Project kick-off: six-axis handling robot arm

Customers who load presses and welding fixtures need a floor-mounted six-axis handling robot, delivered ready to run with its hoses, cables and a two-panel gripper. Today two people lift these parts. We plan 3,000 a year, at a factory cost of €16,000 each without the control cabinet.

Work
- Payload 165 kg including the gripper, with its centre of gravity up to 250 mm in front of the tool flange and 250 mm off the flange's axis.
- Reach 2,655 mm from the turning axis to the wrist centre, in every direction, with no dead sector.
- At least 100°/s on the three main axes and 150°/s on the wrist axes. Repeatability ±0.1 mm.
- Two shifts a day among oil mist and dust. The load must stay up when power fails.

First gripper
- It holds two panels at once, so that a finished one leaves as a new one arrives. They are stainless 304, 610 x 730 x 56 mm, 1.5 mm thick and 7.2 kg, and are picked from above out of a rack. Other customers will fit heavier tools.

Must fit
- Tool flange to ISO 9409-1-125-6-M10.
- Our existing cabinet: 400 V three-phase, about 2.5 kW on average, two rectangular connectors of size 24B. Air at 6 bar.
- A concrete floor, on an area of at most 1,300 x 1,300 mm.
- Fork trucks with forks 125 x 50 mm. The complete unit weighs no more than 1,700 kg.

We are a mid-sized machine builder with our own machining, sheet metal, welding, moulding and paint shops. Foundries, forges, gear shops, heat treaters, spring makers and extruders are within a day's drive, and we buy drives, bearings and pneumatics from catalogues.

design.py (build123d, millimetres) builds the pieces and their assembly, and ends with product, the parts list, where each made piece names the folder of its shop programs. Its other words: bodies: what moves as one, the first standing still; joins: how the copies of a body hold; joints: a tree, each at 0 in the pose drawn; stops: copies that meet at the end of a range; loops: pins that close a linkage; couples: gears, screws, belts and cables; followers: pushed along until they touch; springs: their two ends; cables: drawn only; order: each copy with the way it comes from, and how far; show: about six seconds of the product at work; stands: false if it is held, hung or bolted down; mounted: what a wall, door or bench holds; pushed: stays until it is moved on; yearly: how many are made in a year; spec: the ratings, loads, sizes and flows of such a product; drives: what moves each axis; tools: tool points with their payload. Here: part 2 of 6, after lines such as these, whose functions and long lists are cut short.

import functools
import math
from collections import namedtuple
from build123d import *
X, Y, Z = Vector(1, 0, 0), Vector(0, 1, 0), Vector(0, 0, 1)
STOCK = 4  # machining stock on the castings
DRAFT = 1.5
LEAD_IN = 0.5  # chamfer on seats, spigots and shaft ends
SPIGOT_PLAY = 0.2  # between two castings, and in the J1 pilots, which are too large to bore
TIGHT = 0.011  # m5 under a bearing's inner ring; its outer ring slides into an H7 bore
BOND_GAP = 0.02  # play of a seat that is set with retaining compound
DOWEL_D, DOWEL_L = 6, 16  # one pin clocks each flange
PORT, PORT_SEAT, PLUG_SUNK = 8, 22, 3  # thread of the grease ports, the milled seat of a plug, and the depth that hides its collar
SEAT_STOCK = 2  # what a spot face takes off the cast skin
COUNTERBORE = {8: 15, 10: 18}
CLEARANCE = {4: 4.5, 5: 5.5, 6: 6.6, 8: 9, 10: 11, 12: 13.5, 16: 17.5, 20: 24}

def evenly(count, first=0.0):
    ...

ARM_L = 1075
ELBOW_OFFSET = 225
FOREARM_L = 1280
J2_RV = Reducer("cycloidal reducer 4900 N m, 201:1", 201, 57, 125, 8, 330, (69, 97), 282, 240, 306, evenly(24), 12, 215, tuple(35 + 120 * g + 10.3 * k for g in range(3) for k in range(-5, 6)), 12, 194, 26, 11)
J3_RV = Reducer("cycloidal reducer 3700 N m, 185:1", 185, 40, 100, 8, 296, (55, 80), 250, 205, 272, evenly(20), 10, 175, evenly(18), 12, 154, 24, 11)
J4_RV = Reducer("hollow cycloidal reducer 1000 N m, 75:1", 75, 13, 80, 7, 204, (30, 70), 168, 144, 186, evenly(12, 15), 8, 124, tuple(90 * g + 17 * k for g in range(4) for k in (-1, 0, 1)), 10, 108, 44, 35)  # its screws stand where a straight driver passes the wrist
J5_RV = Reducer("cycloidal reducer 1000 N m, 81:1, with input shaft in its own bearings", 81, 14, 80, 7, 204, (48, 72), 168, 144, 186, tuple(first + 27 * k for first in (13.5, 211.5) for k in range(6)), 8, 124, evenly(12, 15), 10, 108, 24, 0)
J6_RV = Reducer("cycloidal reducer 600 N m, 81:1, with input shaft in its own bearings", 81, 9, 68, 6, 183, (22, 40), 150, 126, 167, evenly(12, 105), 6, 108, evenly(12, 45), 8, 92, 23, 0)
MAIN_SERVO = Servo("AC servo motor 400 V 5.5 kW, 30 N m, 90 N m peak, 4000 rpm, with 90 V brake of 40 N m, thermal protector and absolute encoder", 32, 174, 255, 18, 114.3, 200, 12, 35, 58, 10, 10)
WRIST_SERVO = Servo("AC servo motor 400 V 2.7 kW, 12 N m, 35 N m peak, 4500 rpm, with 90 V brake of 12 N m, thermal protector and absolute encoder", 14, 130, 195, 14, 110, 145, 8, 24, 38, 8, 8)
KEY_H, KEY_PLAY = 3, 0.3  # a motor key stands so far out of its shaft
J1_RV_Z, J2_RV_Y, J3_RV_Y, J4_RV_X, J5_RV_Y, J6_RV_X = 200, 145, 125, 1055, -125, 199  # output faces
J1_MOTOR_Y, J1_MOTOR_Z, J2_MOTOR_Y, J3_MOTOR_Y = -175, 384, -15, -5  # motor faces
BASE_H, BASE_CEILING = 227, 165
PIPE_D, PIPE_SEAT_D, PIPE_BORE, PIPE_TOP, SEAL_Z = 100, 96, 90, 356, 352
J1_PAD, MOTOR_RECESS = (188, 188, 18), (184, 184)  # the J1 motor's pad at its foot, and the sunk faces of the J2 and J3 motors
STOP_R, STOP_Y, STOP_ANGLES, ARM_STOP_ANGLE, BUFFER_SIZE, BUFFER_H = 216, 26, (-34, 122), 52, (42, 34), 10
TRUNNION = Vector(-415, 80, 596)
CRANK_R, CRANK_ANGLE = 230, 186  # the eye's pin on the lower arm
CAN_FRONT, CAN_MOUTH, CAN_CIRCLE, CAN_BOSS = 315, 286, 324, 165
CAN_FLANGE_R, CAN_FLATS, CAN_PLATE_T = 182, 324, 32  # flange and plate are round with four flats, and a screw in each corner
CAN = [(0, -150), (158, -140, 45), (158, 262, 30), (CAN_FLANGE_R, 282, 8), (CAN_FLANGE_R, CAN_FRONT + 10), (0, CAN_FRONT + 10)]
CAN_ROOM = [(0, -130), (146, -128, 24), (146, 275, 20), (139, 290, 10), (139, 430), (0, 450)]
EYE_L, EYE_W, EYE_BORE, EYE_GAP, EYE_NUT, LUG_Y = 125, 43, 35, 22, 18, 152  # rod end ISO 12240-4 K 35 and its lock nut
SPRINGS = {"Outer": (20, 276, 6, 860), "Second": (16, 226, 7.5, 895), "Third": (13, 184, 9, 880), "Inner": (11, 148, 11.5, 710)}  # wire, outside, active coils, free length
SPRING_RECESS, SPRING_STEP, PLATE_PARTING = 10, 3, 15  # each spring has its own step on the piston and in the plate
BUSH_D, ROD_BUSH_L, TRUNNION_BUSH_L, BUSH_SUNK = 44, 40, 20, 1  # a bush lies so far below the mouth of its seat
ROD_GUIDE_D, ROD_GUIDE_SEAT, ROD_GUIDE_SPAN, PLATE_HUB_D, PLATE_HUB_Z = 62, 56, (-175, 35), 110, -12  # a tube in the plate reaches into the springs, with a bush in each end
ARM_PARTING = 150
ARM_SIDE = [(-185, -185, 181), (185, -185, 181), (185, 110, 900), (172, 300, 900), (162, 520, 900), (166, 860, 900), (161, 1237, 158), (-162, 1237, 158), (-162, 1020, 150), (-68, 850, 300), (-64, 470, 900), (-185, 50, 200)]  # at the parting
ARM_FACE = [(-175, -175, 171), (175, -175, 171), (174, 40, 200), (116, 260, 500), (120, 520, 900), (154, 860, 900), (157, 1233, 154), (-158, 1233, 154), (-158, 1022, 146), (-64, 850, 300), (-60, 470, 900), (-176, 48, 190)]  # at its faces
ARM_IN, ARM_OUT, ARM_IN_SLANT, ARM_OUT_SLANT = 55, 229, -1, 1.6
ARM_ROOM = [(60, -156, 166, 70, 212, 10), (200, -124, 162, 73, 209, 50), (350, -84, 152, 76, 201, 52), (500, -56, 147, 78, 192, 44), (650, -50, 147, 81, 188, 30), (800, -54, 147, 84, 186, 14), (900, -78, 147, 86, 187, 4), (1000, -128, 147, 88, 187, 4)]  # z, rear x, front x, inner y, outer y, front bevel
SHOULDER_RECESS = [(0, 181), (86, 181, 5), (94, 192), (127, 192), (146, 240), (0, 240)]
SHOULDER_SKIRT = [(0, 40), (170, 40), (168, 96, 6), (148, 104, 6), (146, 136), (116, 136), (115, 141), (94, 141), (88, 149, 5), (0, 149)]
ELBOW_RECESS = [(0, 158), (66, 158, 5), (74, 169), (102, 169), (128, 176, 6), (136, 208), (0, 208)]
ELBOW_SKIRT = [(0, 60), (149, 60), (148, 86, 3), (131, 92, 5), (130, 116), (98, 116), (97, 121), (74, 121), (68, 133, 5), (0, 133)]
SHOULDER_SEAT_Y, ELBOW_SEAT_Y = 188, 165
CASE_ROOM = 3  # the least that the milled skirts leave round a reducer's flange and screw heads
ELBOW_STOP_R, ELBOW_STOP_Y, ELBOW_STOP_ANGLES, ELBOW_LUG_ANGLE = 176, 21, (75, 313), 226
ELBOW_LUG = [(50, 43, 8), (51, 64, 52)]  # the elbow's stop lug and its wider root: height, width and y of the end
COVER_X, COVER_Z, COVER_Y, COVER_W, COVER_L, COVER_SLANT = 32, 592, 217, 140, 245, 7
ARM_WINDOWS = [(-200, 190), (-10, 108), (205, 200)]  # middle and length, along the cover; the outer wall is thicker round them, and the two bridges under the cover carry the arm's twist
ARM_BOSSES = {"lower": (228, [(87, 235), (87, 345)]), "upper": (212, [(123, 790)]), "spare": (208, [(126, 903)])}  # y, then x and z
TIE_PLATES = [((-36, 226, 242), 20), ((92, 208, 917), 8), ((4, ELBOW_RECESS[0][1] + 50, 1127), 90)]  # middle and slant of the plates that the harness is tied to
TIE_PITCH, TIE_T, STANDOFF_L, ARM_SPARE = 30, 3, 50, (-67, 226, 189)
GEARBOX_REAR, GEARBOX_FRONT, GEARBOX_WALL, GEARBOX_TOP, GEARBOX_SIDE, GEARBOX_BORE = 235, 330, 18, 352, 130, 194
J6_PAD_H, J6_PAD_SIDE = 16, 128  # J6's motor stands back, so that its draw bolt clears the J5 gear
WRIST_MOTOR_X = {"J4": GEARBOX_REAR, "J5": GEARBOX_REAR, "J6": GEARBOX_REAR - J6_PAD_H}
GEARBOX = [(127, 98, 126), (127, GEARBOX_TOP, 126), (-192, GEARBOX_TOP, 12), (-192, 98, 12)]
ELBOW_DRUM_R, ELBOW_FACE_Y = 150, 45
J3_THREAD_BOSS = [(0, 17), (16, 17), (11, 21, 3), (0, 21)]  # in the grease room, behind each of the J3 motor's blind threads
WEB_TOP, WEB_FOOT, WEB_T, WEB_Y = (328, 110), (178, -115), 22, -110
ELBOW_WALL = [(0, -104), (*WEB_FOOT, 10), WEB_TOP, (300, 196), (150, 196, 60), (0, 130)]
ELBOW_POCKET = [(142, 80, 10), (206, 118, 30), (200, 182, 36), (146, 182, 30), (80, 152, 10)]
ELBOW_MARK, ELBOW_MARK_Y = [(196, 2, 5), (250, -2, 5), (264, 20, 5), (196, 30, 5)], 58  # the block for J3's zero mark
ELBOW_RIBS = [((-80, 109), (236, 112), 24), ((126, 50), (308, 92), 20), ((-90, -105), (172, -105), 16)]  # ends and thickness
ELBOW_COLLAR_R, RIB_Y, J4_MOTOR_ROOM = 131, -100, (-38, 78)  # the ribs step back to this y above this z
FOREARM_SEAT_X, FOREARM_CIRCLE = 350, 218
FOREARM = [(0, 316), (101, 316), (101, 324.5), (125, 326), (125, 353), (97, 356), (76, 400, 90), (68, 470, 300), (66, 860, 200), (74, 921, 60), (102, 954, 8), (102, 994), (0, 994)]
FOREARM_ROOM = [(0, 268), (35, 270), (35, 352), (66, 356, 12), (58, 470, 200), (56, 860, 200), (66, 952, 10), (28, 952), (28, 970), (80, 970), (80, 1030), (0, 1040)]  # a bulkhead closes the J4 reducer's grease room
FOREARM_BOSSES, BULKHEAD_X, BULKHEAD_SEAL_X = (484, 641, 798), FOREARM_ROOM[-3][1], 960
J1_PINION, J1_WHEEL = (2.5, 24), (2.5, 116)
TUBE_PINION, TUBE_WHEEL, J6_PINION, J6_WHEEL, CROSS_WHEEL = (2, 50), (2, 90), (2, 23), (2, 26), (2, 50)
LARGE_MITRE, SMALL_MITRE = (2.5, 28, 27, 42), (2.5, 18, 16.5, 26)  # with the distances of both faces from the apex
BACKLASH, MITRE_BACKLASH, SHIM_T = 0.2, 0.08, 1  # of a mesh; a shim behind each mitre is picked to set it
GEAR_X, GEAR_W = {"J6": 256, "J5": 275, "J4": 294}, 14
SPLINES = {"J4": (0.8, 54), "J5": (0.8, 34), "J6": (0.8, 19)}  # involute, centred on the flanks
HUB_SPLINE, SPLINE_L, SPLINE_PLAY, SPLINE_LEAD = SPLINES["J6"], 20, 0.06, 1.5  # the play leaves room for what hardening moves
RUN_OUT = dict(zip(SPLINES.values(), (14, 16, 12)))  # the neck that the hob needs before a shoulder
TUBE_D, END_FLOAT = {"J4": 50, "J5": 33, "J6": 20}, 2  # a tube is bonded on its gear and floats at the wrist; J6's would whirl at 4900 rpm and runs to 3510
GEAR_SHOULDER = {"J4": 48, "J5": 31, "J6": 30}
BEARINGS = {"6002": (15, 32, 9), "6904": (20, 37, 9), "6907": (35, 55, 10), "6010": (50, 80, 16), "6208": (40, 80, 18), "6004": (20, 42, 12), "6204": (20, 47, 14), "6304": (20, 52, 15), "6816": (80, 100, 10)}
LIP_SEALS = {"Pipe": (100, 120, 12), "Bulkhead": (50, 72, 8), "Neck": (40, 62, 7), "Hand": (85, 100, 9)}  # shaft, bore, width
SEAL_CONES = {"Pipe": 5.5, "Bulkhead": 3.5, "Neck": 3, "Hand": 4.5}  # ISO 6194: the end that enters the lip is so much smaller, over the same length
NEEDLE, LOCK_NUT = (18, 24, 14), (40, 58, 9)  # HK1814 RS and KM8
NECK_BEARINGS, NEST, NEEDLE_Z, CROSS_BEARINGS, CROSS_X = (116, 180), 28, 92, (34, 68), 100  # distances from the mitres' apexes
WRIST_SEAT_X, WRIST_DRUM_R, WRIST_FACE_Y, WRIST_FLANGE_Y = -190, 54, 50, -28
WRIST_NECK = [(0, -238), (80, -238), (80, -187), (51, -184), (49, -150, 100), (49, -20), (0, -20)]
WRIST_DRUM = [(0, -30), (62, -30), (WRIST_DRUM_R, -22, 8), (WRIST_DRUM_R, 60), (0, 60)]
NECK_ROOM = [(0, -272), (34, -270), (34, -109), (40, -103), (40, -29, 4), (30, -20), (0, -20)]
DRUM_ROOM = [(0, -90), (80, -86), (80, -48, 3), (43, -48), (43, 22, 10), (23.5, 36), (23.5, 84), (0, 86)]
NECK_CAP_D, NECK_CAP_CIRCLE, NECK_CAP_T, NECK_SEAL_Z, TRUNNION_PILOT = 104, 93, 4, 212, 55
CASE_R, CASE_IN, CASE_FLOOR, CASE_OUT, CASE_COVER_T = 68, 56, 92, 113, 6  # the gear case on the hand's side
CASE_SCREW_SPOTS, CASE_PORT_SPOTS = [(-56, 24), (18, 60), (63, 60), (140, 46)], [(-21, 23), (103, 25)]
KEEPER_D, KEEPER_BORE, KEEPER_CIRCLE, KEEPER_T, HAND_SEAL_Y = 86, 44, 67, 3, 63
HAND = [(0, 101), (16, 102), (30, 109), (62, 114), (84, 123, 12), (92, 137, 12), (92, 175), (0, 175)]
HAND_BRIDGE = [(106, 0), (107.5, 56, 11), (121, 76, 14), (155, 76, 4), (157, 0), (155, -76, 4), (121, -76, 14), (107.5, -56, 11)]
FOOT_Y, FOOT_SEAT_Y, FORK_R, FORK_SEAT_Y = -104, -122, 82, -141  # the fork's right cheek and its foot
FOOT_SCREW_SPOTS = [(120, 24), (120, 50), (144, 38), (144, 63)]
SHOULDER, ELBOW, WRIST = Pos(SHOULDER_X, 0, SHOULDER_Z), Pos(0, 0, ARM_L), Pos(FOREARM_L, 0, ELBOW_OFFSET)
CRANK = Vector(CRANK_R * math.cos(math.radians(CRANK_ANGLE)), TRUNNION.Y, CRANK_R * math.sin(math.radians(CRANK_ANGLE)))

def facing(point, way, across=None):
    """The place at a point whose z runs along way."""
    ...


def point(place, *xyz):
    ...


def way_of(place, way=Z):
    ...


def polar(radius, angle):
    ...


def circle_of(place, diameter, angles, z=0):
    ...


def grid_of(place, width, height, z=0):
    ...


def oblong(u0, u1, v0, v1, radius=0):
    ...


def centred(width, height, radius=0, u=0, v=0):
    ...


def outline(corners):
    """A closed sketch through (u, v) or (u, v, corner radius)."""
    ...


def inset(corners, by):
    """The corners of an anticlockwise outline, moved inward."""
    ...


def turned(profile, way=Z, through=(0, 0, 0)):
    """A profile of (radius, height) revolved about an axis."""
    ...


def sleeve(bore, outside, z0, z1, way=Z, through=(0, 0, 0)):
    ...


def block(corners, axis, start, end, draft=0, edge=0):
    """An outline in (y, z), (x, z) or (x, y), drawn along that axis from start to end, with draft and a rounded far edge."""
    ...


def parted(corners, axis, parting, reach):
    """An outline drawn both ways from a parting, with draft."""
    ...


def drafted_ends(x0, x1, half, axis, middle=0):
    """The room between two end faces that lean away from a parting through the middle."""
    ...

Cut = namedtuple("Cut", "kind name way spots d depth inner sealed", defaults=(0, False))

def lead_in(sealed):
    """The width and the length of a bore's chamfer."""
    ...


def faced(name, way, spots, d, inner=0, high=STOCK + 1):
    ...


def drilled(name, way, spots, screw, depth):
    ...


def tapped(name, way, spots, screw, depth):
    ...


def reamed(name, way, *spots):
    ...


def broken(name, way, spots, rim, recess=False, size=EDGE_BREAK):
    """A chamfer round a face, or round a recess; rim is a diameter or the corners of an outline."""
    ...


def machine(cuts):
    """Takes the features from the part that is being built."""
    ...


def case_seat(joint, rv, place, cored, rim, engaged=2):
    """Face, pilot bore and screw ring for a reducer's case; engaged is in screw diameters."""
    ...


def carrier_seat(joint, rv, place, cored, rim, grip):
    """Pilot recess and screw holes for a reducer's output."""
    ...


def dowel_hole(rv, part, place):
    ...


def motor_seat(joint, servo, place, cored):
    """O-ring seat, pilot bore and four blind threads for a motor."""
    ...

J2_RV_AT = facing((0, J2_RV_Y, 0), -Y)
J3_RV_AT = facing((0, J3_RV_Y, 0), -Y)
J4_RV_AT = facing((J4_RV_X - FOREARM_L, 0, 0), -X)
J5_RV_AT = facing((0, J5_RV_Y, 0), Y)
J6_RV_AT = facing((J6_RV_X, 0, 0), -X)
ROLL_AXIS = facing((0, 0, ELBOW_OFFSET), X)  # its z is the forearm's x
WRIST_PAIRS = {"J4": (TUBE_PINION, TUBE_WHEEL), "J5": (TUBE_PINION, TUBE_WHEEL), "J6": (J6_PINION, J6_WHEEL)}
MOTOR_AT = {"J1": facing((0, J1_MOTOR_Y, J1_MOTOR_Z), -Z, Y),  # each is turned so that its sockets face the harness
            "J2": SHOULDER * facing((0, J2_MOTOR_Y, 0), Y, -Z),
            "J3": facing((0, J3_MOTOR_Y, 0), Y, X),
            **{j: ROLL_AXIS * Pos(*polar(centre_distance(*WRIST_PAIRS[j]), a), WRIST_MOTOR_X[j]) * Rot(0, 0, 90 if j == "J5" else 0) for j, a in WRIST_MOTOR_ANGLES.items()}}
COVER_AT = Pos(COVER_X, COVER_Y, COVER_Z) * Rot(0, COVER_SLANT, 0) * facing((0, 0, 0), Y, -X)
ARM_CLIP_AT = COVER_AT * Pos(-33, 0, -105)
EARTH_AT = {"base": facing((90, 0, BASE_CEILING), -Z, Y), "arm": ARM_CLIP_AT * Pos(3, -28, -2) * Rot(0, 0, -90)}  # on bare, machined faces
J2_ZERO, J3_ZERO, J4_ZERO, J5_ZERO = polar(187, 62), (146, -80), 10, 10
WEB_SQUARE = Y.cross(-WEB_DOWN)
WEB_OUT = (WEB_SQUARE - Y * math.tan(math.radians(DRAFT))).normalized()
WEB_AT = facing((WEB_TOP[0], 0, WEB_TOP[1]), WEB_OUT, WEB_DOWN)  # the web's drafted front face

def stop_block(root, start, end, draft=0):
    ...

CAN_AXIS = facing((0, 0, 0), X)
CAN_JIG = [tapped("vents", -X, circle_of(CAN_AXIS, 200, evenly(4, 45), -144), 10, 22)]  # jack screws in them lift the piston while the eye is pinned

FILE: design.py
CAN_CUTS = [faced("mouth", X, [(CAN_FRONT, 0, 0)], 2 * CAN_FLANGE_R + 6, CAN_MOUTH - 14, 8),
            Cut("bore", "plate pilot", X, [(CAN_FRONT, 0, 0)], CAN_MOUTH, 40, CAN_MOUTH - 14),
            tapped("plate screws", X, circle_of(CAN_AXIS, CAN_CIRCLE, evenly(4, 45), CAN_FRONT), 16, 28),
            *[cut for way in (Y, -Y) for cut in (faced("trunnion boss", way, [way * CAN_BOSS], 96), Cut("bore", "bush seat", way, [way * CAN_BOSS], BUSH_D, TRUNNION_BUSH_L + 4))]]
CAN_PLATE_JIG = [drilled("plate screws", Z, circle_of(Pos(0, 0, CAN_PLATE_T), CAN_CIRCLE, evenly(4, 45)), 16, CAN_PLATE_T + 8),
                 Cut("drill", "tooling holes", Z, circle_of(Pos(0, 0, CAN_PLATE_T), CAN_CIRCLE, evenly(4, 55)), 6, CAN_PLATE_T + 6),
                 Cut("drill", "vents", Z, circle_of(Pos(0, 0, CAN_PLATE_T), 84, evenly(4)), 6, CAN_PLATE_T - PLATE_HUB_Z + 6)]
CAN_SCREW_SEATS = faced("screw seats", Z, circle_of(Location(), CAN_CIRCLE, evenly(4, 45), CAN_PLATE_T - SEAT_STOCK), 28, CLEARANCE[16], SEAT_STOCK + 1)
SPRING_SEATS = [Cut("ring", "spring seat", -Z, [Z * (SPRING_RECESS + k * SPRING_STEP)], outside + 2, STOCK + 2 if k else 16, max(outside - 60, PLATE_HUB_D)) for k, (_, outside, _, _) in enumerate(SPRINGS.values())]
CAN_PLATE_FACES = [faced("hub face", -Z, [Z * PLATE_HUB_Z], PLATE_HUB_D, 44), Cut("ring", "spigot end", -Z, [Z * -5], CAN_MOUTH + 10, STOCK + 1, CAN_MOUTH - 30)]
CAN_PLATE_PILOTS = [Cut("spigot", "pilot", -Z, [(0, 0, 0)], 2 * CAN_FLANGE_R + 8, 6, CAN_MOUTH - SPIGOT_PLAY),
                    Cut("bore", "guide seat", -Z, [Z * PLATE_HUB_Z], ROD_GUIDE_SEAT, CAN_PLATE_T - PLATE_HUB_Z + 0.5, 44)]


def can_skin():
    with BuildPart() as can:
        add(turned(CAN, X) & drafted_ends(-200, CAN_FRONT + 1.6, CAN_FLATS / 2, "z"))
        add(parted(centred(3 * CAN_FRONT, CAN_FLATS), "y", 0, CAN_FLATS / 2), mode=Mode.INTERSECT)
        for way in (Y, -Y):
            add(turned([(0, 120), (47, 120), (44, CAN_BOSS + STOCK), (0, CAN_BOSS + STOCK)], way))
    return can.part


def can_room():
    return turned(CAN_ROOM, X)


def make_balancer_can():
    with BuildPart() as can:
        add(can_skin())
        add(can_room(), mode=Mode.SUBTRACT)
        machine(CAN_JIG + CAN_CUTS)
    return can.part


def can_plate_skin():
    t, r, hub = CAN_PLATE_T, CAN_FLANGE_R, PLATE_HUB_Z - STOCK
    inside = [(24, hub), (52, hub), (54, PLATE_PARTING), (71, PLATE_PARTING), (72, 12), (89, 12), (90, 9), (110, 9), (111, 6), (134, 6), (136, -5 - STOCK)]
    with BuildPart() as plate:
        add(turned([*inside, (146, -5 - STOCK), (147, -STOCK), (r - 0.6, -STOCK), (r, PLATE_PARTING), (r - 0.6, t), (24, t), (23, PLATE_PARTING)]))
        add(parted(centred(CAN_FLATS, CAN_FLATS), "z", PLATE_PARTING, t + 1), mode=Mode.INTERSECT)
        fillet(plate.faces().sort_by(Axis.Z)[-1].outer_wire().edges(), 4)
    return plate.part


def make_balancer_plate():
    with BuildPart() as plate:
        add(can_plate_skin())
        machine(CAN_PLATE_JIG + CAN_PLATE_FACES + CAN_PLATE_PILOTS + SPRING_SEATS + [CAN_SCREW_SEATS])
    return plate.part


# ======== lower arm
ARM_PORTS = [Vector(-12, SHOULDER_RECESS[0][1], 72), Vector(0, ELBOW_RECESS[0][1], ARM_L - 50)]
COVER_SCREWS = grid_of(COVER_AT, COVER_W - 24, COVER_L - 40)
LUG_IN = TRUNNION.Y + EYE_W / 2
TIE_AT = [Pos(middle) * Rot(0, slant, 0) * facing((0, 0, 0), Y, -X) for middle, slant in TIE_PLATES]
TIE_SCREWS = [spot for at in TIE_AT for spot in circle_of(at, TIE_PITCH, (90, 270))]
TIE_BOSSES, STANDOFFS = [*TIE_SCREWS[:4], Vector(ARM_SPARE)], [spot - Y * STANDOFF_L for spot in TIE_SCREWS[4:]]
ARM_JIG = [tapped("grease ports", Y, ARM_PORTS, PORT, 35), tapped("clip screw", Y, [ARM_CLIP_AT.position], 8, 18), tapped("tie plate screws", Y, TIE_BOSSES + STANDOFFS, 6, 11)]
ARM_PINS = [dowel_hole(J2_RV, "carrier", J2_RV_AT), dowel_hole(J3_RV, "carrier", ELBOW * J3_RV_AT), tapped("earth screw", Y, [EARTH_AT["arm"].position], 6, 12),
            reamed("mastering holes", -Y, *((x, ARM_IN - z * math.tan(math.radians(ARM_IN_SLANT)), z) for x, z in (J2_ZERO, (J3_ZERO[0], ARM_L + J3_ZERO[1]))))]
ARM_CUTS = [*carrier_seat("J2", J2_RV, J2_RV_AT, 176, J2_RV.body_d + 6, SHOULDER_SEAT_Y - J2_RV_Y),
            *carrier_seat("J3", J3_RV, ELBOW * J3_RV_AT, 136, J3_RV.body_d + 6, ELBOW_SEAT_Y - J3_RV_Y),
            *[faced(f"room for the {joint} case", -Y, [point(at, 0, 0, rv.flange[0] - rv.case_screw - CASE_ROOM - 2)], rv.flange_d + 2 * room, rv.body_d + 14, deep)
              for joint, rv, at, room, deep in (("J2", J2_RV, J2_RV_AT, CASE_ROOM + 2, 44), ("J3", J3_RV, ELBOW * J3_RV_AT, CASE_ROOM, 18))],
            faced("room for the draw bolts", -Y, [(0, J2_RV_Y + 10, 0), (0, J3_RV_Y + 10, ARM_L)], 30, high=7),
            faced("earth seat", Y, [EARTH_AT["arm"].position], 24, high=3),
            faced("lug, inner face", -Y, [(CRANK.X, LUG_IN, CRANK.Z)], 60),
            Cut("bore", "balancer pin seat", -Y, [(CRANK.X, LUG_IN, CRANK.Z)], EYE_BORE, 57),
            faced("lug, outer face", Y, [(CRANK.X, LUG_Y, CRANK.Z)], 64),
            faced("shoulder screw seat", Y, [(0, SHOULDER_SEAT_Y, 0)], 250, 176),
            faced("elbow screw seat", Y, [(0, ELBOW_SEAT_Y, ARM_L)], 200, 136),
            faced("cover bosses", Y, COVER_SCREWS, 32),
            tapped("cover screws", Y, COVER_SCREWS, 6, 12),
            *[cut for y, spots in ARM_BOSSES.values() for cut in (faced("bracket boss", Y, [(x, y, z) for x, z in spots], 42), tapped("bracket screws", Y, [(x, y, z) for x, z in spots], 12, 32))]]


def arm_section(z, rear, front, inner, outer, bevel):
    return Plane.XY.offset(z) * outline([(rear + 2, inner, 8), (front - 2, inner, 8), (front, ARM_PARTING), (front - bevel, outer, 8), (rear + 2, outer, 8), (rear, ARM_PARTING)])


def arm_beam():
    """Lofted across the arm: rounded inner edge, draft to the parting, bevel, rounded outer edge."""
    def rim(corners, y, slant, radius, draft):
        turns = [polar(abs(radius), a) for a in (5, 30, 55, 80)]
        return [Pos(0, y, 0) * Rot(90 + slant, 0, 0) * Pos(0, 0, math.copysign(turns[-1][1] - up, radius)) * outline(inset(corners, abs(radius) - out + draft)).wire() for out, up in turns]

    inner, outer = rim(ARM_SIDE, ARM_IN, ARM_IN_SLANT, -6, 2.5), rim(ARM_FACE, ARM_OUT, ARM_OUT_SLANT, 16, 0)
    lofts = [Solid.make_loft(inner), Solid.make_loft([inner[0], Plane.XZ.offset(-ARM_PARTING) * outline(ARM_SIDE).wire(), outer[0]], ruled=True), Solid.make_loft(outer)]
    flanks = [face for solid in lofts for face in solid.faces() if len(face.edges()) == 4]
    return Solid(Shell([Face(inner[-1]), *flanks, Face(outer[-1])]))


def arm_skin():
    lug = [(120, -95), (CRANK_R + 44, -34, 36), (CRANK_R + 44, 34, 36), (120, 95)]
    with BuildPart() as arm:
        add(arm_beam())
        with Locations(Rot(0, -CRANK_ANGLE, 0)):  # lug for the balancer's eye
            add(block(lug, "y", ARM_PARTING, LUG_IN + 6, DRAFT))
            add(block(lug, "y", ARM_PARTING, LUG_Y + STOCK, DRAFT))
        add(turned([(0, LUG_IN - STOCK), (24, LUG_IN - STOCK), (27, LUG_IN + 8), (0, LUG_IN + 8)], Y, (CRANK.X, 0, CRANK.Z)))
        add(Rot(0, -ARM_STOP_ANGLE, 0) * block(oblong(STOP_R - 18, STOP_R + 22, -22, 22, 5), "y", 66, 14, DRAFT, 2))  # stop lug
        for high, wide, end in ELBOW_LUG:
            add(ELBOW * Rot(0, -ELBOW_LUG_ANGLE, 0) * block(centred(high, wide, 8, ELBOW_STOP_R + 4), "y", ARM_PARTING, end, DRAFT, 2))
        for x, y, z, r in [(*p, 11) for p in COVER_SCREWS] + [(x, y, z, 17) for y, spots in ARM_BOSSES.values() for x, z in spots]:
            add(turned([(0, -26), (r + 4, -26), (r, STOCK), (0, STOCK)], Y, (x, y, z)))
        add([turned([(0, -14), (11, -14), (8, 0), (0, 0)], Y, spot) for spot in TIE_BOSSES])
        add([turned(SHOULDER_RECESS, Y), turned(SHOULDER_SKIRT, Y), ELBOW * turned(ELBOW_RECESS, Y), ELBOW * turned(ELBOW_SKIRT, Y)], mode=Mode.SUBTRACT)
    return arm.part


def arm_room():
    with BuildPart() as room:
        loft([arm_section(*row) for row in ARM_ROOM])
        add([sleeve(0, 374, 0, 300, Y), sleeve(0, 340, 0, 300, Y, ELBOW.position)], mode=Mode.SUBTRACT)
        for at, top in ((ARM_CLIP_AT, 12), (EARTH_AT["arm"] * Pos(0, 0, 2), 10)):  # bosses for the harness clip and the earth lead
            add(at * turned([(0, -40), (top + 6, -40), (top, 0), (0, 0)]), mode=Mode.SUBTRACT)
        for middle, length in ARM_WINDOWS:
            add(COVER_AT * block(centred(90, length, 40, 0, middle), "z", -50, 40, DRAFT))
    return room.part


def make_lower_arm():
    with BuildPart() as arm:
        add(arm_skin())
        add(arm_room(), mode=Mode.SUBTRACT)
        machine(ARM_JIG + ARM_CUTS + ARM_PINS)
    return arm.part


# ======== elbow housing and forearm
GEARBOX_FLOOR = GEARBOX_REAR + GEARBOX_WALL
GEARBOX_PORTS = [point(ROLL_AXIS, u, v, GEARBOX_REAR) for u, v in ((68, -42), (-30, -34), (-32, -70))]
J3_PORTS = circle_of(MOTOR_AT["J3"], 218, (0, 180))
GUARD_HOLES = [(s, WEB_Y + 16) for s in (150, 245)]
GUARD_SCREWS = [point(WEB_AT, *p, 0) for p in GUARD_HOLES]
WEB_SPARES, GUARD_SPARES, WEB_HOLES = [(254, -20), (254, 12)], [(149, -204), (250, -185), (250, -137)], [(207, -2), (78, 11)]
WEB_SPARE_SCREWS = [point(WEB_AT, *p, 0) for p in WEB_SPARES]
SADDLE_SCREWS = [Vector(x, y, GEARBOX_TOP) for x in (262, 308) for y in (-42, -12)]
SIDE_PLATE_SCREWS = [Vector(x, GEARBOX_SIDE, 268) for x in (252, 282)]
ELBOW_STOPS = [(Rot(0, -a, 0) * Pos(ELBOW_STOP_R, 0, 0), side) for a, side in zip(ELBOW_STOP_ANGLES, (1, -1))]
ELBOW_STOP_AT = [at * Rot(-side * DRAFT, 0, 0) * facing(Y * ELBOW_STOP_Y, Z * side) for at, side in ELBOW_STOPS]
ELBOW_JIG = [*[tapped("buffer stud", way_of(at), [at.position], 8, 18) for at in ELBOW_STOP_AT],
             tapped("gearbox grease ports", -X, [p - X * STOCK for p in GEARBOX_PORTS], PORT, 27),
             tapped("J3 grease ports", -Y, [p - Y * STOCK for p in J3_PORTS], PORT, 33),
             tapped("guard screws and spare threads", WEB_OUT, GUARD_SCREWS + WEB_SPARE_SCREWS, 6, 11),
             Cut("drill", "fixture holes", WEB_OUT, [point(WEB_AT, *p, 0) for p in WEB_HOLES], 24, 8),
             tapped("saddle screws", Z, SADDLE_SCREWS, 10, 18),
             tapped("side plate screws", Y, SIDE_PLATE_SCREWS, 6, 12)]
FOREARM_DOWEL = point(ROLL_AXIS, 0, -FOREARM_CIRCLE / 2, GEARBOX_FRONT)
ELBOW_PINS = [dowel_hole(J3_RV, "case", J3_RV_AT), reamed("forearm dowel", X, FOREARM_DOWEL), Cut("ream", "J3 mastering hole", Y, [(J3_ZERO[0], ELBOW_FACE_Y - 1, J3_ZERO[1])], DOWEL_D, ELBOW_FACE_Y + 1)]
PINION_POCKETS = {"J4": (109, 76), "J5": (109, 58), "J6": (56, 24 + J6_PAD_H)}  # across and deep

ELBOW_CUTS = [*case_seat("J3", J3_RV, J3_RV_AT, 232, 2 * ELBOW_DRUM_R + 6),
              Cut("pad", "J3 motor face", -Y, [MOTOR_AT["J3"].position], MOTOR_RECESS, STOCK + 1),
              *motor_seat("J3", MAIN_SERVO, MOTOR_AT["J3"], 96),
              Cut("pad", "forearm face", X, [(GEARBOX_FRONT, -32, 222)], (330, 290), STOCK + 1),
              Cut("bore", "forearm pilot", X, [point(ROLL_AXIS, 0, 0, GEARBOX_FRONT)], GEARBOX_BORE, 8, 180),
              tapped("forearm screws", X, circle_of(ROLL_AXIS, FOREARM_CIRCLE, evenly(12, 15), GEARBOX_FRONT), 12, 27),
              faced("floor under the J6 gear", X, [point(ROLL_AXIS, 0, 0, GEARBOX_FLOOR)], 64, high=3),
              Cut("bore", "J6 gear bearing seat", X, [point(ROLL_AXIS, 0, 0, GEARBOX_FLOOR)], 32 + BOND_GAP, 9),
              faced("relief under the inner ring", X, [point(ROLL_AXIS, 0, 0, GEARBOX_FLOOR - 10)], 26, high=2),
              Cut("pad", "J4 and J5 motor face", -X, [(GEARBOX_REAR, -126, ELBOW_OFFSET)], (141, 260), STOCK + 1),
              Cut("pad", "J6 motor face", -X, [MOTOR_AT["J6"].position], (J6_PAD_SIDE + 10, J6_PAD_SIDE + 10), STOCK + 1),
              *[cut for j in WRIST_PAIRS for cut in motor_seat(j, WRIST_SERVO, MOTOR_AT[j], PINION_POCKETS[j][0] - 2 * STOCK)],
              *[faced(f"{j} pinion pocket", -X, [point(MOTOR_AT[j], 0, 0, deep)], d, d - 2 * STOCK, deep - 5) for j, (d, deep) in PINION_POCKETS.items()],
              broken("J3 case face", Y, [Y * ELBOW_FACE_Y], 2 * ELBOW_DRUM_R - 1.6),  # the drum has draft
              broken("forearm face", X, [X * GEARBOX_FRONT], GEARBOX)]


def elbow_ribs():
    lean = -RIB_Y * math.tan(math.radians(DRAFT))
    (y, z), r = J4_MOTOR_ROOM, ELBOW_DRUM_R + 1
    with BuildPart() as ribs:
        add(turned([(ELBOW_COLLAR_R, 0), (ELBOW_COLLAR_R + lean, RIB_Y), (r - lean, RIB_Y), (r, 0)], Y) & block(oblong(0, r, -106, 106), "y", 0, RIB_Y))
        for start, end, thick in ELBOW_RIBS:
            side = Z.cross(Vector(end) - Vector(start)).normalized() * thick / 2
            add(block([tuple(Vector(spot) + side * k)[:2] for spot, k in ((start, -1), (end, -1), (end, 1), (start, 1))], "y", 0, RIB_Y, DRAFT))
        add(block([(y, z, 20), (y, r), (RIB_Y - 1, r), (RIB_Y - 1, z - 3)], "x", -r, GEARBOX_REAR - 90), mode=Mode.SUBTRACT)
        add(block(oblong(y, RIB_Y - 1, z + 16, r), "x", 0, GEARBOX_REAR + 2), mode=Mode.SUBTRACT)
        add(block([(-92, -10), (80, RIB_Y - 1), (-92, RIB_Y - 1)], "z", -r, r), mode=Mode.SUBTRACT)  # they run out toward the rear
    return ribs.part


def elbow_skin():
    back = -WEB_SQUARE * WEB_T
    web = [WEB_TOP, (*WEB_FOOT, 6), (WEB_FOOT[0] + back.X, WEB_FOOT[1] + back.Z, 6), (WEB_TOP[0] + back.X, WEB_TOP[1] + back.Z)]
    with BuildPart() as housing:
        add(block(GEARBOX, "x", GEARBOX_REAR - STOCK, GEARBOX_FRONT + STOCK))
        add(MOTOR_AT["J6"] * block(centred(J6_PAD_SIDE, J6_PAD_SIDE, 20), "z", -STOCK, J6_PAD_H))
        add(turned([(0, J3_MOTOR_Y - STOCK), (ELBOW_DRUM_R, J3_MOTOR_Y - STOCK, 5), (ELBOW_DRUM_R + 1, 0), (ELBOW_DRUM_R - 1, ELBOW_FACE_Y + STOCK), (0, ELBOW_FACE_Y + STOCK)], Y))
        add(block(ELBOW_WALL, "y", 0, ELBOW_FACE_Y - 1, DRAFT))
        add([block(web, "y", 0, WEB_Y, DRAFT), elbow_ribs()])
        add(block(oblong(GEARBOX_REAR + 1, GEARBOX_FRONT - 8, 208, 290, 8), "y", 80, GEARBOX_SIDE, edge=4))  # pad for the side plate
        for at, side in ELBOW_STOPS:
            add(at * facing((0, 0, 0), Z * side) * stop_block(-36, 0, 2 * side * ELBOW_STOP_Y, DRAFT))
        add(block(ELBOW_MARK, "y", ELBOW_FACE_Y - 2, ELBOW_MARK_Y, DRAFT, 2))
        add(block(ELBOW_POCKET, "y", ELBOW_FACE_Y, 16, 3), mode=Mode.SUBTRACT)
        add(turned([(0, 18), (120, 18, 3), (122, 60), (0, 60)], Y), mode=Mode.SUBTRACT)
        add([turned(J3_THREAD_BOSS, Y, spot) for spot in circle_of(MOTOR_AT["J3"], MAIN_SERVO.circle, evenly(4, 45), -J3_MOTOR_Y)])
    return housing.part


def elbow_rooms():
    with BuildPart() as room:
        add(ROLL_AXIS * turned([(0, GEARBOX_FLOOR + 1.8), (95, GEARBOX_FLOOR + 1.8, 5), (95, 360), (0, 360)]))
        for j, (d, deep) in PINION_POCKETS.items():
            add(MOTOR_AT[j] * turned([(0, -30), (d / 2 - STOCK, -30), (d / 2 - STOCK, deep + 3, 3), (0, deep + 3)]))
    return [room.part, sleeve(0, 100, -40, 60, Y)]


def make_elbow_housing():
    with BuildPart() as housing:
        add(elbow_skin())
        add(elbow_rooms(), mode=Mode.SUBTRACT)
        machine(ELBOW_JIG + ELBOW_CUTS + ELBOW_PINS)
    return housing.part


J4_INLET = point(ROLL_AXIS, 0, -104, BULKHEAD_X - 1)
J4_INLET_SEAT = faced("grease plug seat", -Z, [J4_INLET], PORT_SEAT, high=SEAT_STOCK + 1)
FOREARM_JIG = [drilled("flange screws", -X, circle_of(ROLL_AXIS, FOREARM_CIRCLE, evenly(12, 15), GEARBOX_FRONT), 12, 22),
               tapped("equipment bosses", Z, [(x, 0, ELBOW_OFFSET + 80) for x in FOREARM_BOSSES], 8, 12),
               tapped("J4 grease inlet", -Z, [J4_INLET], PORT, 28),
               reamed("flange dowel", -X, FOREARM_DOWEL), dowel_hole(J4_RV, "case", WRIST * J4_RV_AT), reamed("J4 mastering hole", -Y, point(ROLL_AXIS, -102, J4_ZERO, BULKHEAD_X))]
FOREARM_CUTS = [faced("spigot end", -X, [point(ROLL_AXIS, 0, 0, GEARBOX_FRONT - 6)], 208, 60),
                Cut("spigot", "spigot", -X, [point(ROLL_AXIS, 0, 0, GEARBOX_FRONT)], 256, 7, GEARBOX_BORE - SPIGOT_PLAY),
                Cut("bore", "J4 gear bearing seat", -X, [point(ROLL_AXIS, 0, 0, GEARBOX_FRONT - 6)], 80 + BOND_GAP, 16, 66),
                Cut("back", "screw seat", X, [point(ROLL_AXIS, 0, 0, FOREARM_SEAT_X)], 252, 8, 192),
                Cut("bore", "seal seat", X, [point(ROLL_AXIS, 0, 0, BULKHEAD_X)], LIP_SEALS["Bulkhead"][1], BULKHEAD_X - BULKHEAD_SEAL_X, 54, sealed=True),
                *case_seat("J4", J4_RV, WRIST * J4_RV_AT, 150, 210, engaged=2.5)]


def forearm_skin():
    with BuildPart() as forearm:
        add(ROLL_AXIS * turned(FOREARM) & drafted_ends(322, 987, 102, "y", ELBOW_OFFSET))
        for x in FOREARM_BOSSES:
            add(turned([(0, 55), (20, 55), (14, 80, 3), (0, 80)], Z, (x, 0, ELBOW_OFFSET)))
        add(turned([(0, -10), (12, -10), (8.5, SEAT_STOCK), (0, SEAT_STOCK)], -Z, J4_INLET))
    return forearm.part


def make_forearm():
    with BuildPart() as forearm:
        add(forearm_skin())
        add(ROLL_AXIS * turned(FOREARM_ROOM), mode=Mode.SUBTRACT)
        machine(FOREARM_JIG + FOREARM_CUTS + [J4_INLET_SEAT])
    return forearm.part


# ======== wrist housings
NECK_AXIS = facing((0, 0, 0), -X)  # its z runs back from the wrist centre
NECK_END = NECK_BEARINGS[1] + BEARINGS["6208"][2]
NECK_MOUTH = FOREARM_L - J4_RV_X
BEND_AXIS = facing((0, 0, 0), Y)
NECK_CAP_SCREWS = circle_of(Location(), NECK_CAP_CIRCLE, evenly(4), NECK_END + NECK_CAP_T)
KEEPER_Y = CROSS_BEARINGS[1] + BEARINGS["6304"][2]
KEEPER_SCREWS = circle_of(Location(), KEEPER_CIRCLE, evenly(4, 45))
J4_OUTLET, J4_OUTLET_ANGLE = Vector(-212, WRIST_NECK[1][0] - SEAT_STOCK, 0), 32
J4_OUTLET_AT = Rot(J4_OUTLET_ANGLE, 0, 0) * facing(J4_OUTLET, Y)
J4_OUTLET_SEAT = faced("grease plug seat", way_of(J4_OUTLET_AT), [J4_OUTLET_AT.position], 16, high=SEAT_STOCK + 1)
WRIST_JIG = [tapped("J4 grease outlet", way_of(J4_OUTLET_AT), [J4_OUTLET_AT.position], PORT, 31), reamed("mastering holes", -Y, (-208, -WRIST_NECK[1][0], J4_ZERO)), reamed("mastering holes", Z, (J5_ZERO, -41, J5_RV.flange_d / 2))]
WRIST_CUTS = [*carrier_seat("J4", J4_RV, J4_RV_AT, 60, 166, NECK_MOUTH + WRIST_SEAT_X),
              dowel_hole(J4_RV, "carrier", J4_RV_AT),
              Cut("bore", "cap seat", -X, [(-NECK_MOUTH, 0, 0)], NECK_CAP_D, NECK_MOUTH - NECK_END, 66),
              Cut("bore", "pinion bearing seat", -X, [(-NECK_END, 0, 0)], BEARINGS["6208"][1], NECK_END - NECK_BEARINGS[0], 66),
              faced("way for the pinion", -X, [(12 - NECK_BEARINGS[0], 0, 0)], 74, 66, 13),
              tapped("cap screws", -X, [point(NECK_AXIS, p - Z * NECK_CAP_T) for p in NECK_CAP_SCREWS], 5, 10),
              Cut("back", "screw seat", X, [(WRIST_SEAT_X, 0, 0)], 162, 8, 105),
              faced("J5 case face", -Y, [point(J5_RV_AT, 0, 0, J5_RV.flange[1])], J5_RV.flange_d + 6, 156, STOCK + 3),
              *case_seat("J5", J5_RV, J5_RV_AT, 82, 0)[1:],
              dowel_hole(J5_RV, "case", J5_RV_AT),
              faced("trunnion face", Y, [Y * WRIST_FACE_Y], 2 * WRIST_DRUM_R + 6, 44, STOCK + 2),
              Cut("bore", "trunnion pilot", Y, [Y * WRIST_FACE_Y], TRUNNION_PILOT, 20, 44),
              tapped("trunnion screws", Y, [point(BEND_AXIS, p + Z * WRIST_FACE_Y) for p in KEEPER_SCREWS], 6, 11)]


def wrist_skin():
    flange_r, face = J5_RV.flange_d / 2, J5_RV_Y + J5_RV.flange[1]
    with BuildPart() as housing:
        add(turned(WRIST_DRUM, Y) & drafted_ends(-40, WRIST_FACE_Y + STOCK, WRIST_DRUM_R, "x"))
        add(sleeve(0, 2 * flange_r, -70, 0, Y) & drafted_ends(face - 3, WRIST_FLANGE_Y, flange_r, "x"))
        add(turned(WRIST_NECK, X) & drafted_ends(-232, 0, 80, "y"))
    return housing.part


def wrist_room():
    return turned(DRUM_ROOM, Y) + turned(NECK_ROOM, X)


def make_wrist_housing():
    with BuildPart() as housing:
        add(wrist_skin())
        add(wrist_room(), mode=Mode.SUBTRACT)
        machine(WRIST_CUTS + WRIST_JIG + [J4_OUTLET_SEAT])
    return housing.part


CASE_SCREWS = [Vector(x, CASE_OUT, side * z) for x, z in CASE_SCREW_SPOTS for side in (-1, 1)]
CASE_PORTS = [Vector(x, CASE_OUT + CASE_COVER_T, z) for x, z in CASE_PORT_SPOTS]
CROSS_AXIS, CASE_MIDDLE = Pos(CROSS_X, 0, 0) * BEND_AXIS, Pos(CROSS_X / 2, 0, 0)
FOOT_SCREWS, FOOT_DOWEL = [Vector(x, FOOT_Y, side * z) for x, z in FOOT_SCREW_SPOTS for side in (-1, 1)], Vector(132, FOOT_Y, 0)
J6_FLOOR = J6_RV_X - J6_RV.width - 1
MITRE_ROOM_X = CROSS_X + SMALL_MITRE[2] - 1.5
HAND_JIG = [reamed("J6 mastering hole", Z, (150, 0, HAND[-2][0]))]
HAND_CUTS = [Cut("pad", "cover face", Y, [(CROSS_X / 2, CASE_OUT, 0)], (CROSS_X + 2 * CASE_R + 8, 2 * CASE_R + 8), STOCK + 2),
             faced("gear room", Y, [(x, CASE_FLOOR, 0) for x in (0, CROSS_X)], 110, high=CASE_OUT - CASE_FLOOR + 1),
             faced("keeper seat", Y, [(CROSS_X, KEEPER_Y, 0)], KEEPER_D + 2, high=CASE_FLOOR - KEEPER_Y + 1),
             Cut("bore", "trunnion bearing seat", Y, [Y * CASE_FLOOR], BEARINGS["6816"][1], CASE_FLOOR - HAND_SEAL_Y, 82, sealed=True),
             faced("trunnion hole", Y, [Y * (CASE_IN - STOCK)], 92, 82, HAND_SEAL_Y - CASE_IN + STOCK + 1),
             Cut("bore", "cross shaft bearing seat", Y, [(CROSS_X, KEEPER_Y, 0)], *BEARINGS["6304"][1:]),
             Cut("bore", "cross shaft bore", Y, [(CROSS_X, CROSS_BEARINGS[1], 0)], BEARINGS["6204"][1], CROSS_BEARINGS[1] - SMALL_MITRE[2] + 2),
             tapped("keeper screws", Y, [point(CROSS_AXIS, p + Z * KEEPER_Y) for p in KEEPER_SCREWS], 6, 11),
             tapped("cover screws", Y, CASE_SCREWS, 5, 12),
             Cut("pad", "foot face", -Y, [FOOT_DOWEL], (64, 164), STOCK + 2),
             tapped("foot screws", -Y, FOOT_SCREWS, 10, 20),
             reamed("foot dowel", -Y, FOOT_DOWEL),
             faced("J6 case face", X, [point(J6_RV_AT, 0, 0, J6_RV.flange[1])], J6_RV.flange_d + 6, 138, 10),
             *case_seat("J6", J6_RV, J6_RV_AT, 0, 0)[1:],
             dowel_hole(J6_RV, "case", J6_RV_AT),
             faced("mitre room", X, [X * MITRE_ROOM_X], 52, high=J6_FLOOR - MITRE_ROOM_X + 1),
             faced("room for the end screw", X, [X * (MITRE_ROOM_X - 6)], 24, high=7)]


def hand_skin():
    rim = CASE_R + 1
    with BuildPart() as hand:
        add(block(oblong(-rim, CROSS_X + rim, -rim, rim, CASE_R), "y", 40, 130) & CASE_MIDDLE * drafted_ends(CASE_IN, CASE_OUT + STOCK, rim, "x"))
        add(turned([(0, 7), (30, 8, 8), (30, 48, 6), (40, 60), (0, 60)], Y, X * CROSS_X))  # tower round the cross shaft
        add(turned(HAND, X) & drafted_ends(90, J6_RV_X - J6_RV.flange[1] + 3, HAND[-2][0], "y"))
        add(block(HAND_BRIDGE, "y", -120, 80) & CASE_MIDDLE * drafted_ends(FOOT_Y - 3, 70, 76, "x"))
    return hand.part


def hand_rooms():
    """The reducer's pocket, and the gear room with the trunnion's hole"""
    pocket = turned([(0, J6_FLOOR + STOCK), (J6_RV.body_d / 2 - STOCK, J6_FLOOR + STOCK, 3), (J6_RV.body_d / 2 - STOCK, 215), (0, 220)], X)
    gear_room = block(oblong(-51, CROSS_X + 51, -51, 51, 50), "y", CASE_FLOOR + STOCK, 160) + sleeve(0, 84, 20, 100, Y)
    return [pocket, gear_room & CASE_MIDDLE * drafted_ends(30, 150, CASE_R, "x")]


def make_hand_housing():
    with BuildPart() as hand:
        add(hand_skin())
        add(hand_rooms(), mode=Mode.SUBTRACT)
        machine(HAND_CUTS + HAND_JIG)
    return hand.part


FORK_PARTING, FORK_PORT = J5_RV_Y + J5_RV.lip - 2 + STOCK, Y * (FORK_SEAT_Y - 2)
FORK_JACKS = [FORK_PORT + Vector(66, 0, z) for z in (-67, 67)]
FORK_JIG = [tapped("grease port and jacking threads", -Y, [FORK_PORT, *FORK_JACKS], PORT, 32), reamed("J5 mastering hole", Z, (0, -132, FORK_R))]
FORK_CUTS = [*carrier_seat("J5", J5_RV, J5_RV_AT, 0, J5_RV.body_d + 6, J5_RV_Y - FORK_SEAT_Y),
             dowel_hole(J5_RV, "carrier", J5_RV_AT),
             Cut("pad", "foot face", Y, [(124, FOOT_Y, 0)], (80, 164), STOCK + 3),
             drilled("foot screws", Y, FOOT_SCREWS, 10, FOOT_Y - FOOT_SEAT_Y + STOCK),
             reamed("foot dowel", Y, FOOT_DOWEL),
             faced("carrier screw seats", -Y, circle_of(J5_RV_AT, J5_RV.out_circle, J5_RV.out_angles, FORK_SEAT_Y - J5_RV_Y), 20, high=3),
             faced("foot screw seats", -Y, [p + Y * (FOOT_SEAT_Y - FOOT_Y) for p in FOOT_SCREWS], 20, high=3)]


def fork_cheek_skin():
    end, half = HAND_BRIDGE[4][0], HAND_BRIDGE[2][1]
    with BuildPart() as cheek:
        add(block([(-FORK_R, -FORK_R, FORK_R - 3), (end, -half, 8), (end, half, 8), (-FORK_R, FORK_R, FORK_R - 3)], "y", FORK_PARTING, FORK_PORT.Y, DRAFT, 3))
        add(block([(78, FORK_PORT.Y - 3), (104, FOOT_SEAT_Y - 2, 10), (180, FOOT_SEAT_Y - 2), (180, FORK_PORT.Y - 3)], "z", -100, 100), mode=Mode.SUBTRACT)  # the conduit's clamp swings past here
        add(block(oblong(91, end - 1, 1 - half, half - 1, 8), "y", FORK_PARTING, FOOT_Y + STOCK, DRAFT))
    return cheek.part


def make_fork_cheek():
    with BuildPart() as cheek:
        add(fork_cheek_skin())
        machine(FORK_JIG + FORK_CUTS)
    return cheek.part


# ======== turned pieces and gears; a blank is its outer and inner line of (radius, z)
Blank = namedtuple("Blank", "outer inner", defaults=(None,))


def steps(z, *lengths, bore=False):
    """The line through (diameter, end) steps from z on, with a lead-in on each exposed corner."""
    side, line = -1 if bore else 1, []
    sizes = [None, *(d for d, _ in lengths), None]
    for (d, end), before, after in zip(lengths, sizes, sizes[2:]):
        first, last = (other is None or side * (d - other) > 3 * LEAD_IN for other in (before, after))
        line += [(d / 2 - side * LEAD_IN, z), (d / 2, z + LEAD_IN)] if first else [(d / 2, z)]
        line += [(d / 2, end - LEAD_IN), (d / 2 - side * LEAD_IN, end)] if last else [(d / 2, end)]
        z = end
    return line


def bores(z, *lengths):
    return steps(z, *lengths, bore=True)


def led_in(line, by):
    """An outer line with a longer chamfer on its far end."""
    (r, _), (_, end) = line[-2:]
    return line[:-2] + [(r, end - by), (r - by, end)]


def coned(line, seal, end):
    """An outer line on which a seal's land has its cone, at the near (0) or the far (-1) end."""
    r, by, inward = LIP_SEALS[seal][0] / 2, SEAL_CONES[seal], -1 if end else 1
    k = [k for k, spot in enumerate(line) if spot[0] == r][end]
    face = line[k - inward][1]
    return [{k: (r, face + inward * by), k - inward: (r - by / 2, face)}.get(n, spot) for n, spot in enumerate(line)]


def flared(line):
    """An inner line whose far end takes a seal."""
    (r, _), (_, end) = line[-2:]
    wide, long = lead_in(True)
    return line[:-2] + [(r, end - long), (r + wide, end)]


def revolved(blank):
    return turned(blank.outer + (blank.inner or [(0, blank.outer[0][1]), (0, blank.outer[-1][1])])[::-1])


def make_turned(blank, cuts=()):
    with BuildPart() as piece:
        add(revolved(blank))
        machine(cuts)
    return piece.part


def tip_d(gear):
    return round(gear[0] * (gear[1] + 2), 2)


def root_d(gear):
    return round(gear[0] * (gear[1] - 2.5), 2)


def half_gap(module, teeth, radius, thinned):
    """Half the angle of a 20 degree involute tooth space at a radius, in degrees."""
    involute = lambda a: math.tan(a) - a
    pressure, pitch_r = math.radians(20), module * teeth / 2
    return math.degrees(math.pi / 2 / teeth + thinned / 2 / pitch_r - involute(pressure) + involute(math.acos(min(pitch_r * math.cos(pressure) / radius, 1))))


def tooth_space(gear, thinned):
    module, teeth = gear
    root, tip = root_d(gear) / 2, tip_d(gear) / 2 + 0.2
    start = max(root, module * teeth / 2 * math.cos(math.radians(20)))
    flank = [polar(r, 180 / teeth + side * half_gap(module, teeth, r, thinned)) for side in (-1, 1) for r in (root, start, start + 0.4 * (tip - start), tip)]
    with BuildSketch() as space:
        with BuildLine():
            ThreePointArc(*flank[1:4])
            ThreePointArc(*flank[5:])
            Line(flank[3], flank[7])
            Polyline(*([flank[1], flank[0], flank[4], flank[5]] if start > root else [flank[0], flank[4]]))
        make_face()
    return space.sketch.face()


def tooth_spaces(gear, z0, z1, thinned=BACKLASH / 2):
    one = Solid.extrude(Pos(0, 0, z0) * tooth_space(gear, thinned), Z * (z1 - z0))
    return [Rot(0, 0, a) * one for a in evenly(gear[1])]


def keyway(bore, width, z0, z1):
    return block(oblong(0, bore / 2 + KEY_H + KEY_PLAY, -width / 2, width / 2), "z", z0, z1)


def neck_d(spline):
    return math.floor(root_d(spline))


def socket_d(spline):
    return round(spline[0] * (spline[1] - 1.5))


def cut_spline(spline, shoulder, end, hobbed=True):
    """Takes the tooth spaces, and the neck that the hob runs out in, from the shaft that is being built."""
    run_out = RUN_OUT[spline] if hobbed else 0
    if hobbed:
        add(sleeve(neck_d(spline), tip_d(spline) + 1, shoulder, shoulder + run_out), mode=Mode.SUBTRACT)
    add(tooth_spaces(spline, shoulder + run_out, end, SPLINE_PLAY), mode=Mode.SUBTRACT)


@functools.cache
def socket_section(spline):
    space = tooth_space(spline, 0)
    with BuildSketch() as section:
        Circle(tip_d(spline) / 2 + 0.1)
        add([Rot(0, 0, a) * space for a in evenly(spline[1])], mode=Mode.SUBTRACT)
        Circle(socket_d(spline) / 2 - 0.1)
    return section.sketch.face()


def socket(spline, z0, z1):
    return Solid.extrude(Pos(0, 0, z0) * socket_section(spline), Z * (z1 - z0))


CABLE_PIPE = Blank(coned(steps(BASE_CEILING, (PIPE_SEAT_D + 0.06, J1_RV_Z), (PIPE_D, PIPE_TOP)), "Pipe", -1),
                   [(PIPE_BORE / 2 + 2, BASE_CEILING), (PIPE_BORE / 2 + 0.7, BASE_CEILING + 2), (PIPE_BORE / 2, BASE_CEILING + 6), *bores(BASE_CEILING, (PIPE_BORE, PIPE_TOP))[2:]])  # bell-mouthed for the harness
CENTRE_GEAR_Z, CENTRE_GEAR_W, CENTRE_GEAR_HUB, CENTRE_GEAR_BORE, CENTRE_KEY = 108, 22, 16, 120, 12  # on the J1 reducer's input
CENTRE_GEAR = Blank(steps(0, (tip_d(J1_WHEEL), CENTRE_GEAR_W)), bores(0, (CENTRE_GEAR_BORE, CENTRE_GEAR_HUB), (146, CENTRE_GEAR_W)))
CIRCLIP = (117.2, 124, 2.5)  # flat wire ring SW 120
Pinion = namedtuple("Pinion", "gear servo hub_d start end")  # the teeth's distances from the motor's face
PINIONS = {"J1": Pinion(J1_PINION, MAIN_SERVO, 51, 53, 77), **{j: Pinion(WRIST_PAIRS[j][0], WRIST_SERVO, 40, x - WRIST_MOTOR_X[j] - 1, x - WRIST_MOTOR_X[j] + GEAR_W + 1) for j, x in GEAR_X.items()}}
HUB_START, HUB_ROOM, HUB_WEB = 6, 3, 5  # a bolt through the web draws the hub against the shaft's shoulder; the bore goes on past the shaft's end
GEAR_STUBS = {j: (tip_d(SPLINES[j]), shoulder + RUN_OUT[SPLINES[j]] + SPLINE_L) for j, shoulder in GEAR_SHOULDER.items()}
TUBE_GEARS = {"J4": Blank(steps(0, (tip_d(TUBE_WHEEL), GEAR_W), (58, 30), (50 + TIGHT, GEAR_SHOULDER["J4"]), GEAR_STUBS["J4"]), bores(0, (55 + BOND_GAP, 10), (46, 11), (35, GEAR_STUBS["J4"][1]))),
              "J5": Blank(steps(0, (tip_d(TUBE_WHEEL), GEAR_W), (40, 19), (35 + TIGHT, GEAR_SHOULDER["J5"]), GEAR_STUBS["J5"]), bores(0, (37 + BOND_GAP, 9), (29, 10), (21, GEAR_STUBS["J5"][1]))),
              "J6": Blank(steps(-12, (15 + TIGHT, -3), (19, 0), (tip_d(J6_WHEEL), GEAR_W), (24, 19), (20 + TIGHT, GEAR_SHOULDER["J6"]), GEAR_STUBS["J6"]))}
GREASE_HOLES = [Cut("drill", "grease holes", Z, circle_of(Location(), 120, evenly(4), GEAR_W), 9, GEAR_W + 1)]
CROSS_GEAR_Z = (CASE_FLOOR + 2, CASE_FLOOR + 14)
CROSS_GEAR = Blank(steps(KEEPER_Y, (28, CROSS_GEAR_Z[0]), (tip_d(CROSS_WHEEL), CROSS_GEAR_Z[1])), bores(KEEPER_Y, (socket_d(HUB_SPLINE), CROSS_GEAR_Z[1])))


def make_centre_gear():
    with BuildPart() as gear:
        add(revolved(CENTRE_GEAR))
        add(tooth_spaces(J1_WHEEL, 0, CENTRE_GEAR_W), mode=Mode.SUBTRACT)
        add(keyway(CENTRE_GEAR_BORE, CENTRE_KEY, 0, CENTRE_GEAR_W), mode=Mode.SUBTRACT)
    return gear.part


def bolt_seat(servo):
    """Where the head of a pinion's draw bolt bears."""
    return servo.shaft_l + HUB_ROOM + HUB_WEB


def pinion_blank(pinion):
    servo = pinion.servo
    floor, hole, head = servo.shaft_l + HUB_ROOM, CLEARANCE[servo.bolt] / 2, COUNTERBORE[servo.bolt] / 2
    inside = [*bores(HUB_START, (servo.shaft_d, floor))[:2], (servo.shaft_d / 2, floor), (hole, floor), (hole, bolt_seat(servo)), (head, bolt_seat(servo)), (head, pinion.end)]
    return Blank(steps(HUB_START, (pinion.hub_d, pinion.start), (tip_d(pinion.gear), pinion.end)), inside)


def make_pinion(pinion):
    with BuildPart() as gear:
        add(revolved(pinion_blank(pinion)))
        add(tooth_spaces(pinion.gear, pinion.start, pinion.end), mode=Mode.SUBTRACT)
        add(keyway(pinion.servo.shaft_d, pinion.servo.key_w, HUB_START, pinion.servo.shaft_l - 1), mode=Mode.SUBTRACT)
    return gear.part


def make_tube_gear(joint):
    with BuildPart() as gear:
        add(revolved(TUBE_GEARS[joint]))
        add(tooth_spaces(WRIST_PAIRS[joint][1], 0, GEAR_W), mode=Mode.SUBTRACT)
        cut_spline(SPLINES[joint], GEAR_SHOULDER[joint], GEAR_STUBS[joint][1])
        machine(GREASE_HOLES if WRIST_PAIRS[joint][1] == TUBE_WHEEL else [])
    return gear.part


def make_cross_gear():
    with BuildPart() as gear:
        add(revolved(CROSS_GEAR))
        add(tooth_spaces(CROSS_WHEEL, *CROSS_GEAR_Z), mode=Mode.SUBTRACT)
        add(socket(HUB_SPLINE, KEEPER_Y, CROSS_GEAR_Z[1]), mode=Mode.SUBTRACT)
    return gear.part


NUT_THREAD = (NECK_END - 1, NECK_END + LOCK_NUT[2] + 2)
WRIST_SHOULDER = {"J4": 329, "J5": NUT_THREAD[1], "J6": 185}  # of the shafts that the tubes drive, behind the wrist centre


def tube_blank(joint):
    length = FOREARM_L - WRIST_SHOULDER[joint] - END_FLOAT - GEAR_X[joint] - GEAR_SHOULDER[joint]
    r = socket_d(SPLINES[joint]) / 2
    return Blank(steps(0, (TUBE_D[joint], length)), [(r + 1, 0), (r, 1), (r, length - 1), (r + 1, length)])


def tube_sockets(joint):
    length, deep = tube_blank(joint).outer[-1][1], RUN_OUT[SPLINES[joint]] + SPLINE_L + END_FLOAT
    return (0, deep), (length - deep, length)


def make_drive_tube(joint):
    with BuildPart() as tube:
        add(revolved(tube_blank(joint)))
        add([socket(SPLINES[joint], *end) for end in tube_sockets(joint)], mode=Mode.SUBTRACT)
    return tube.part
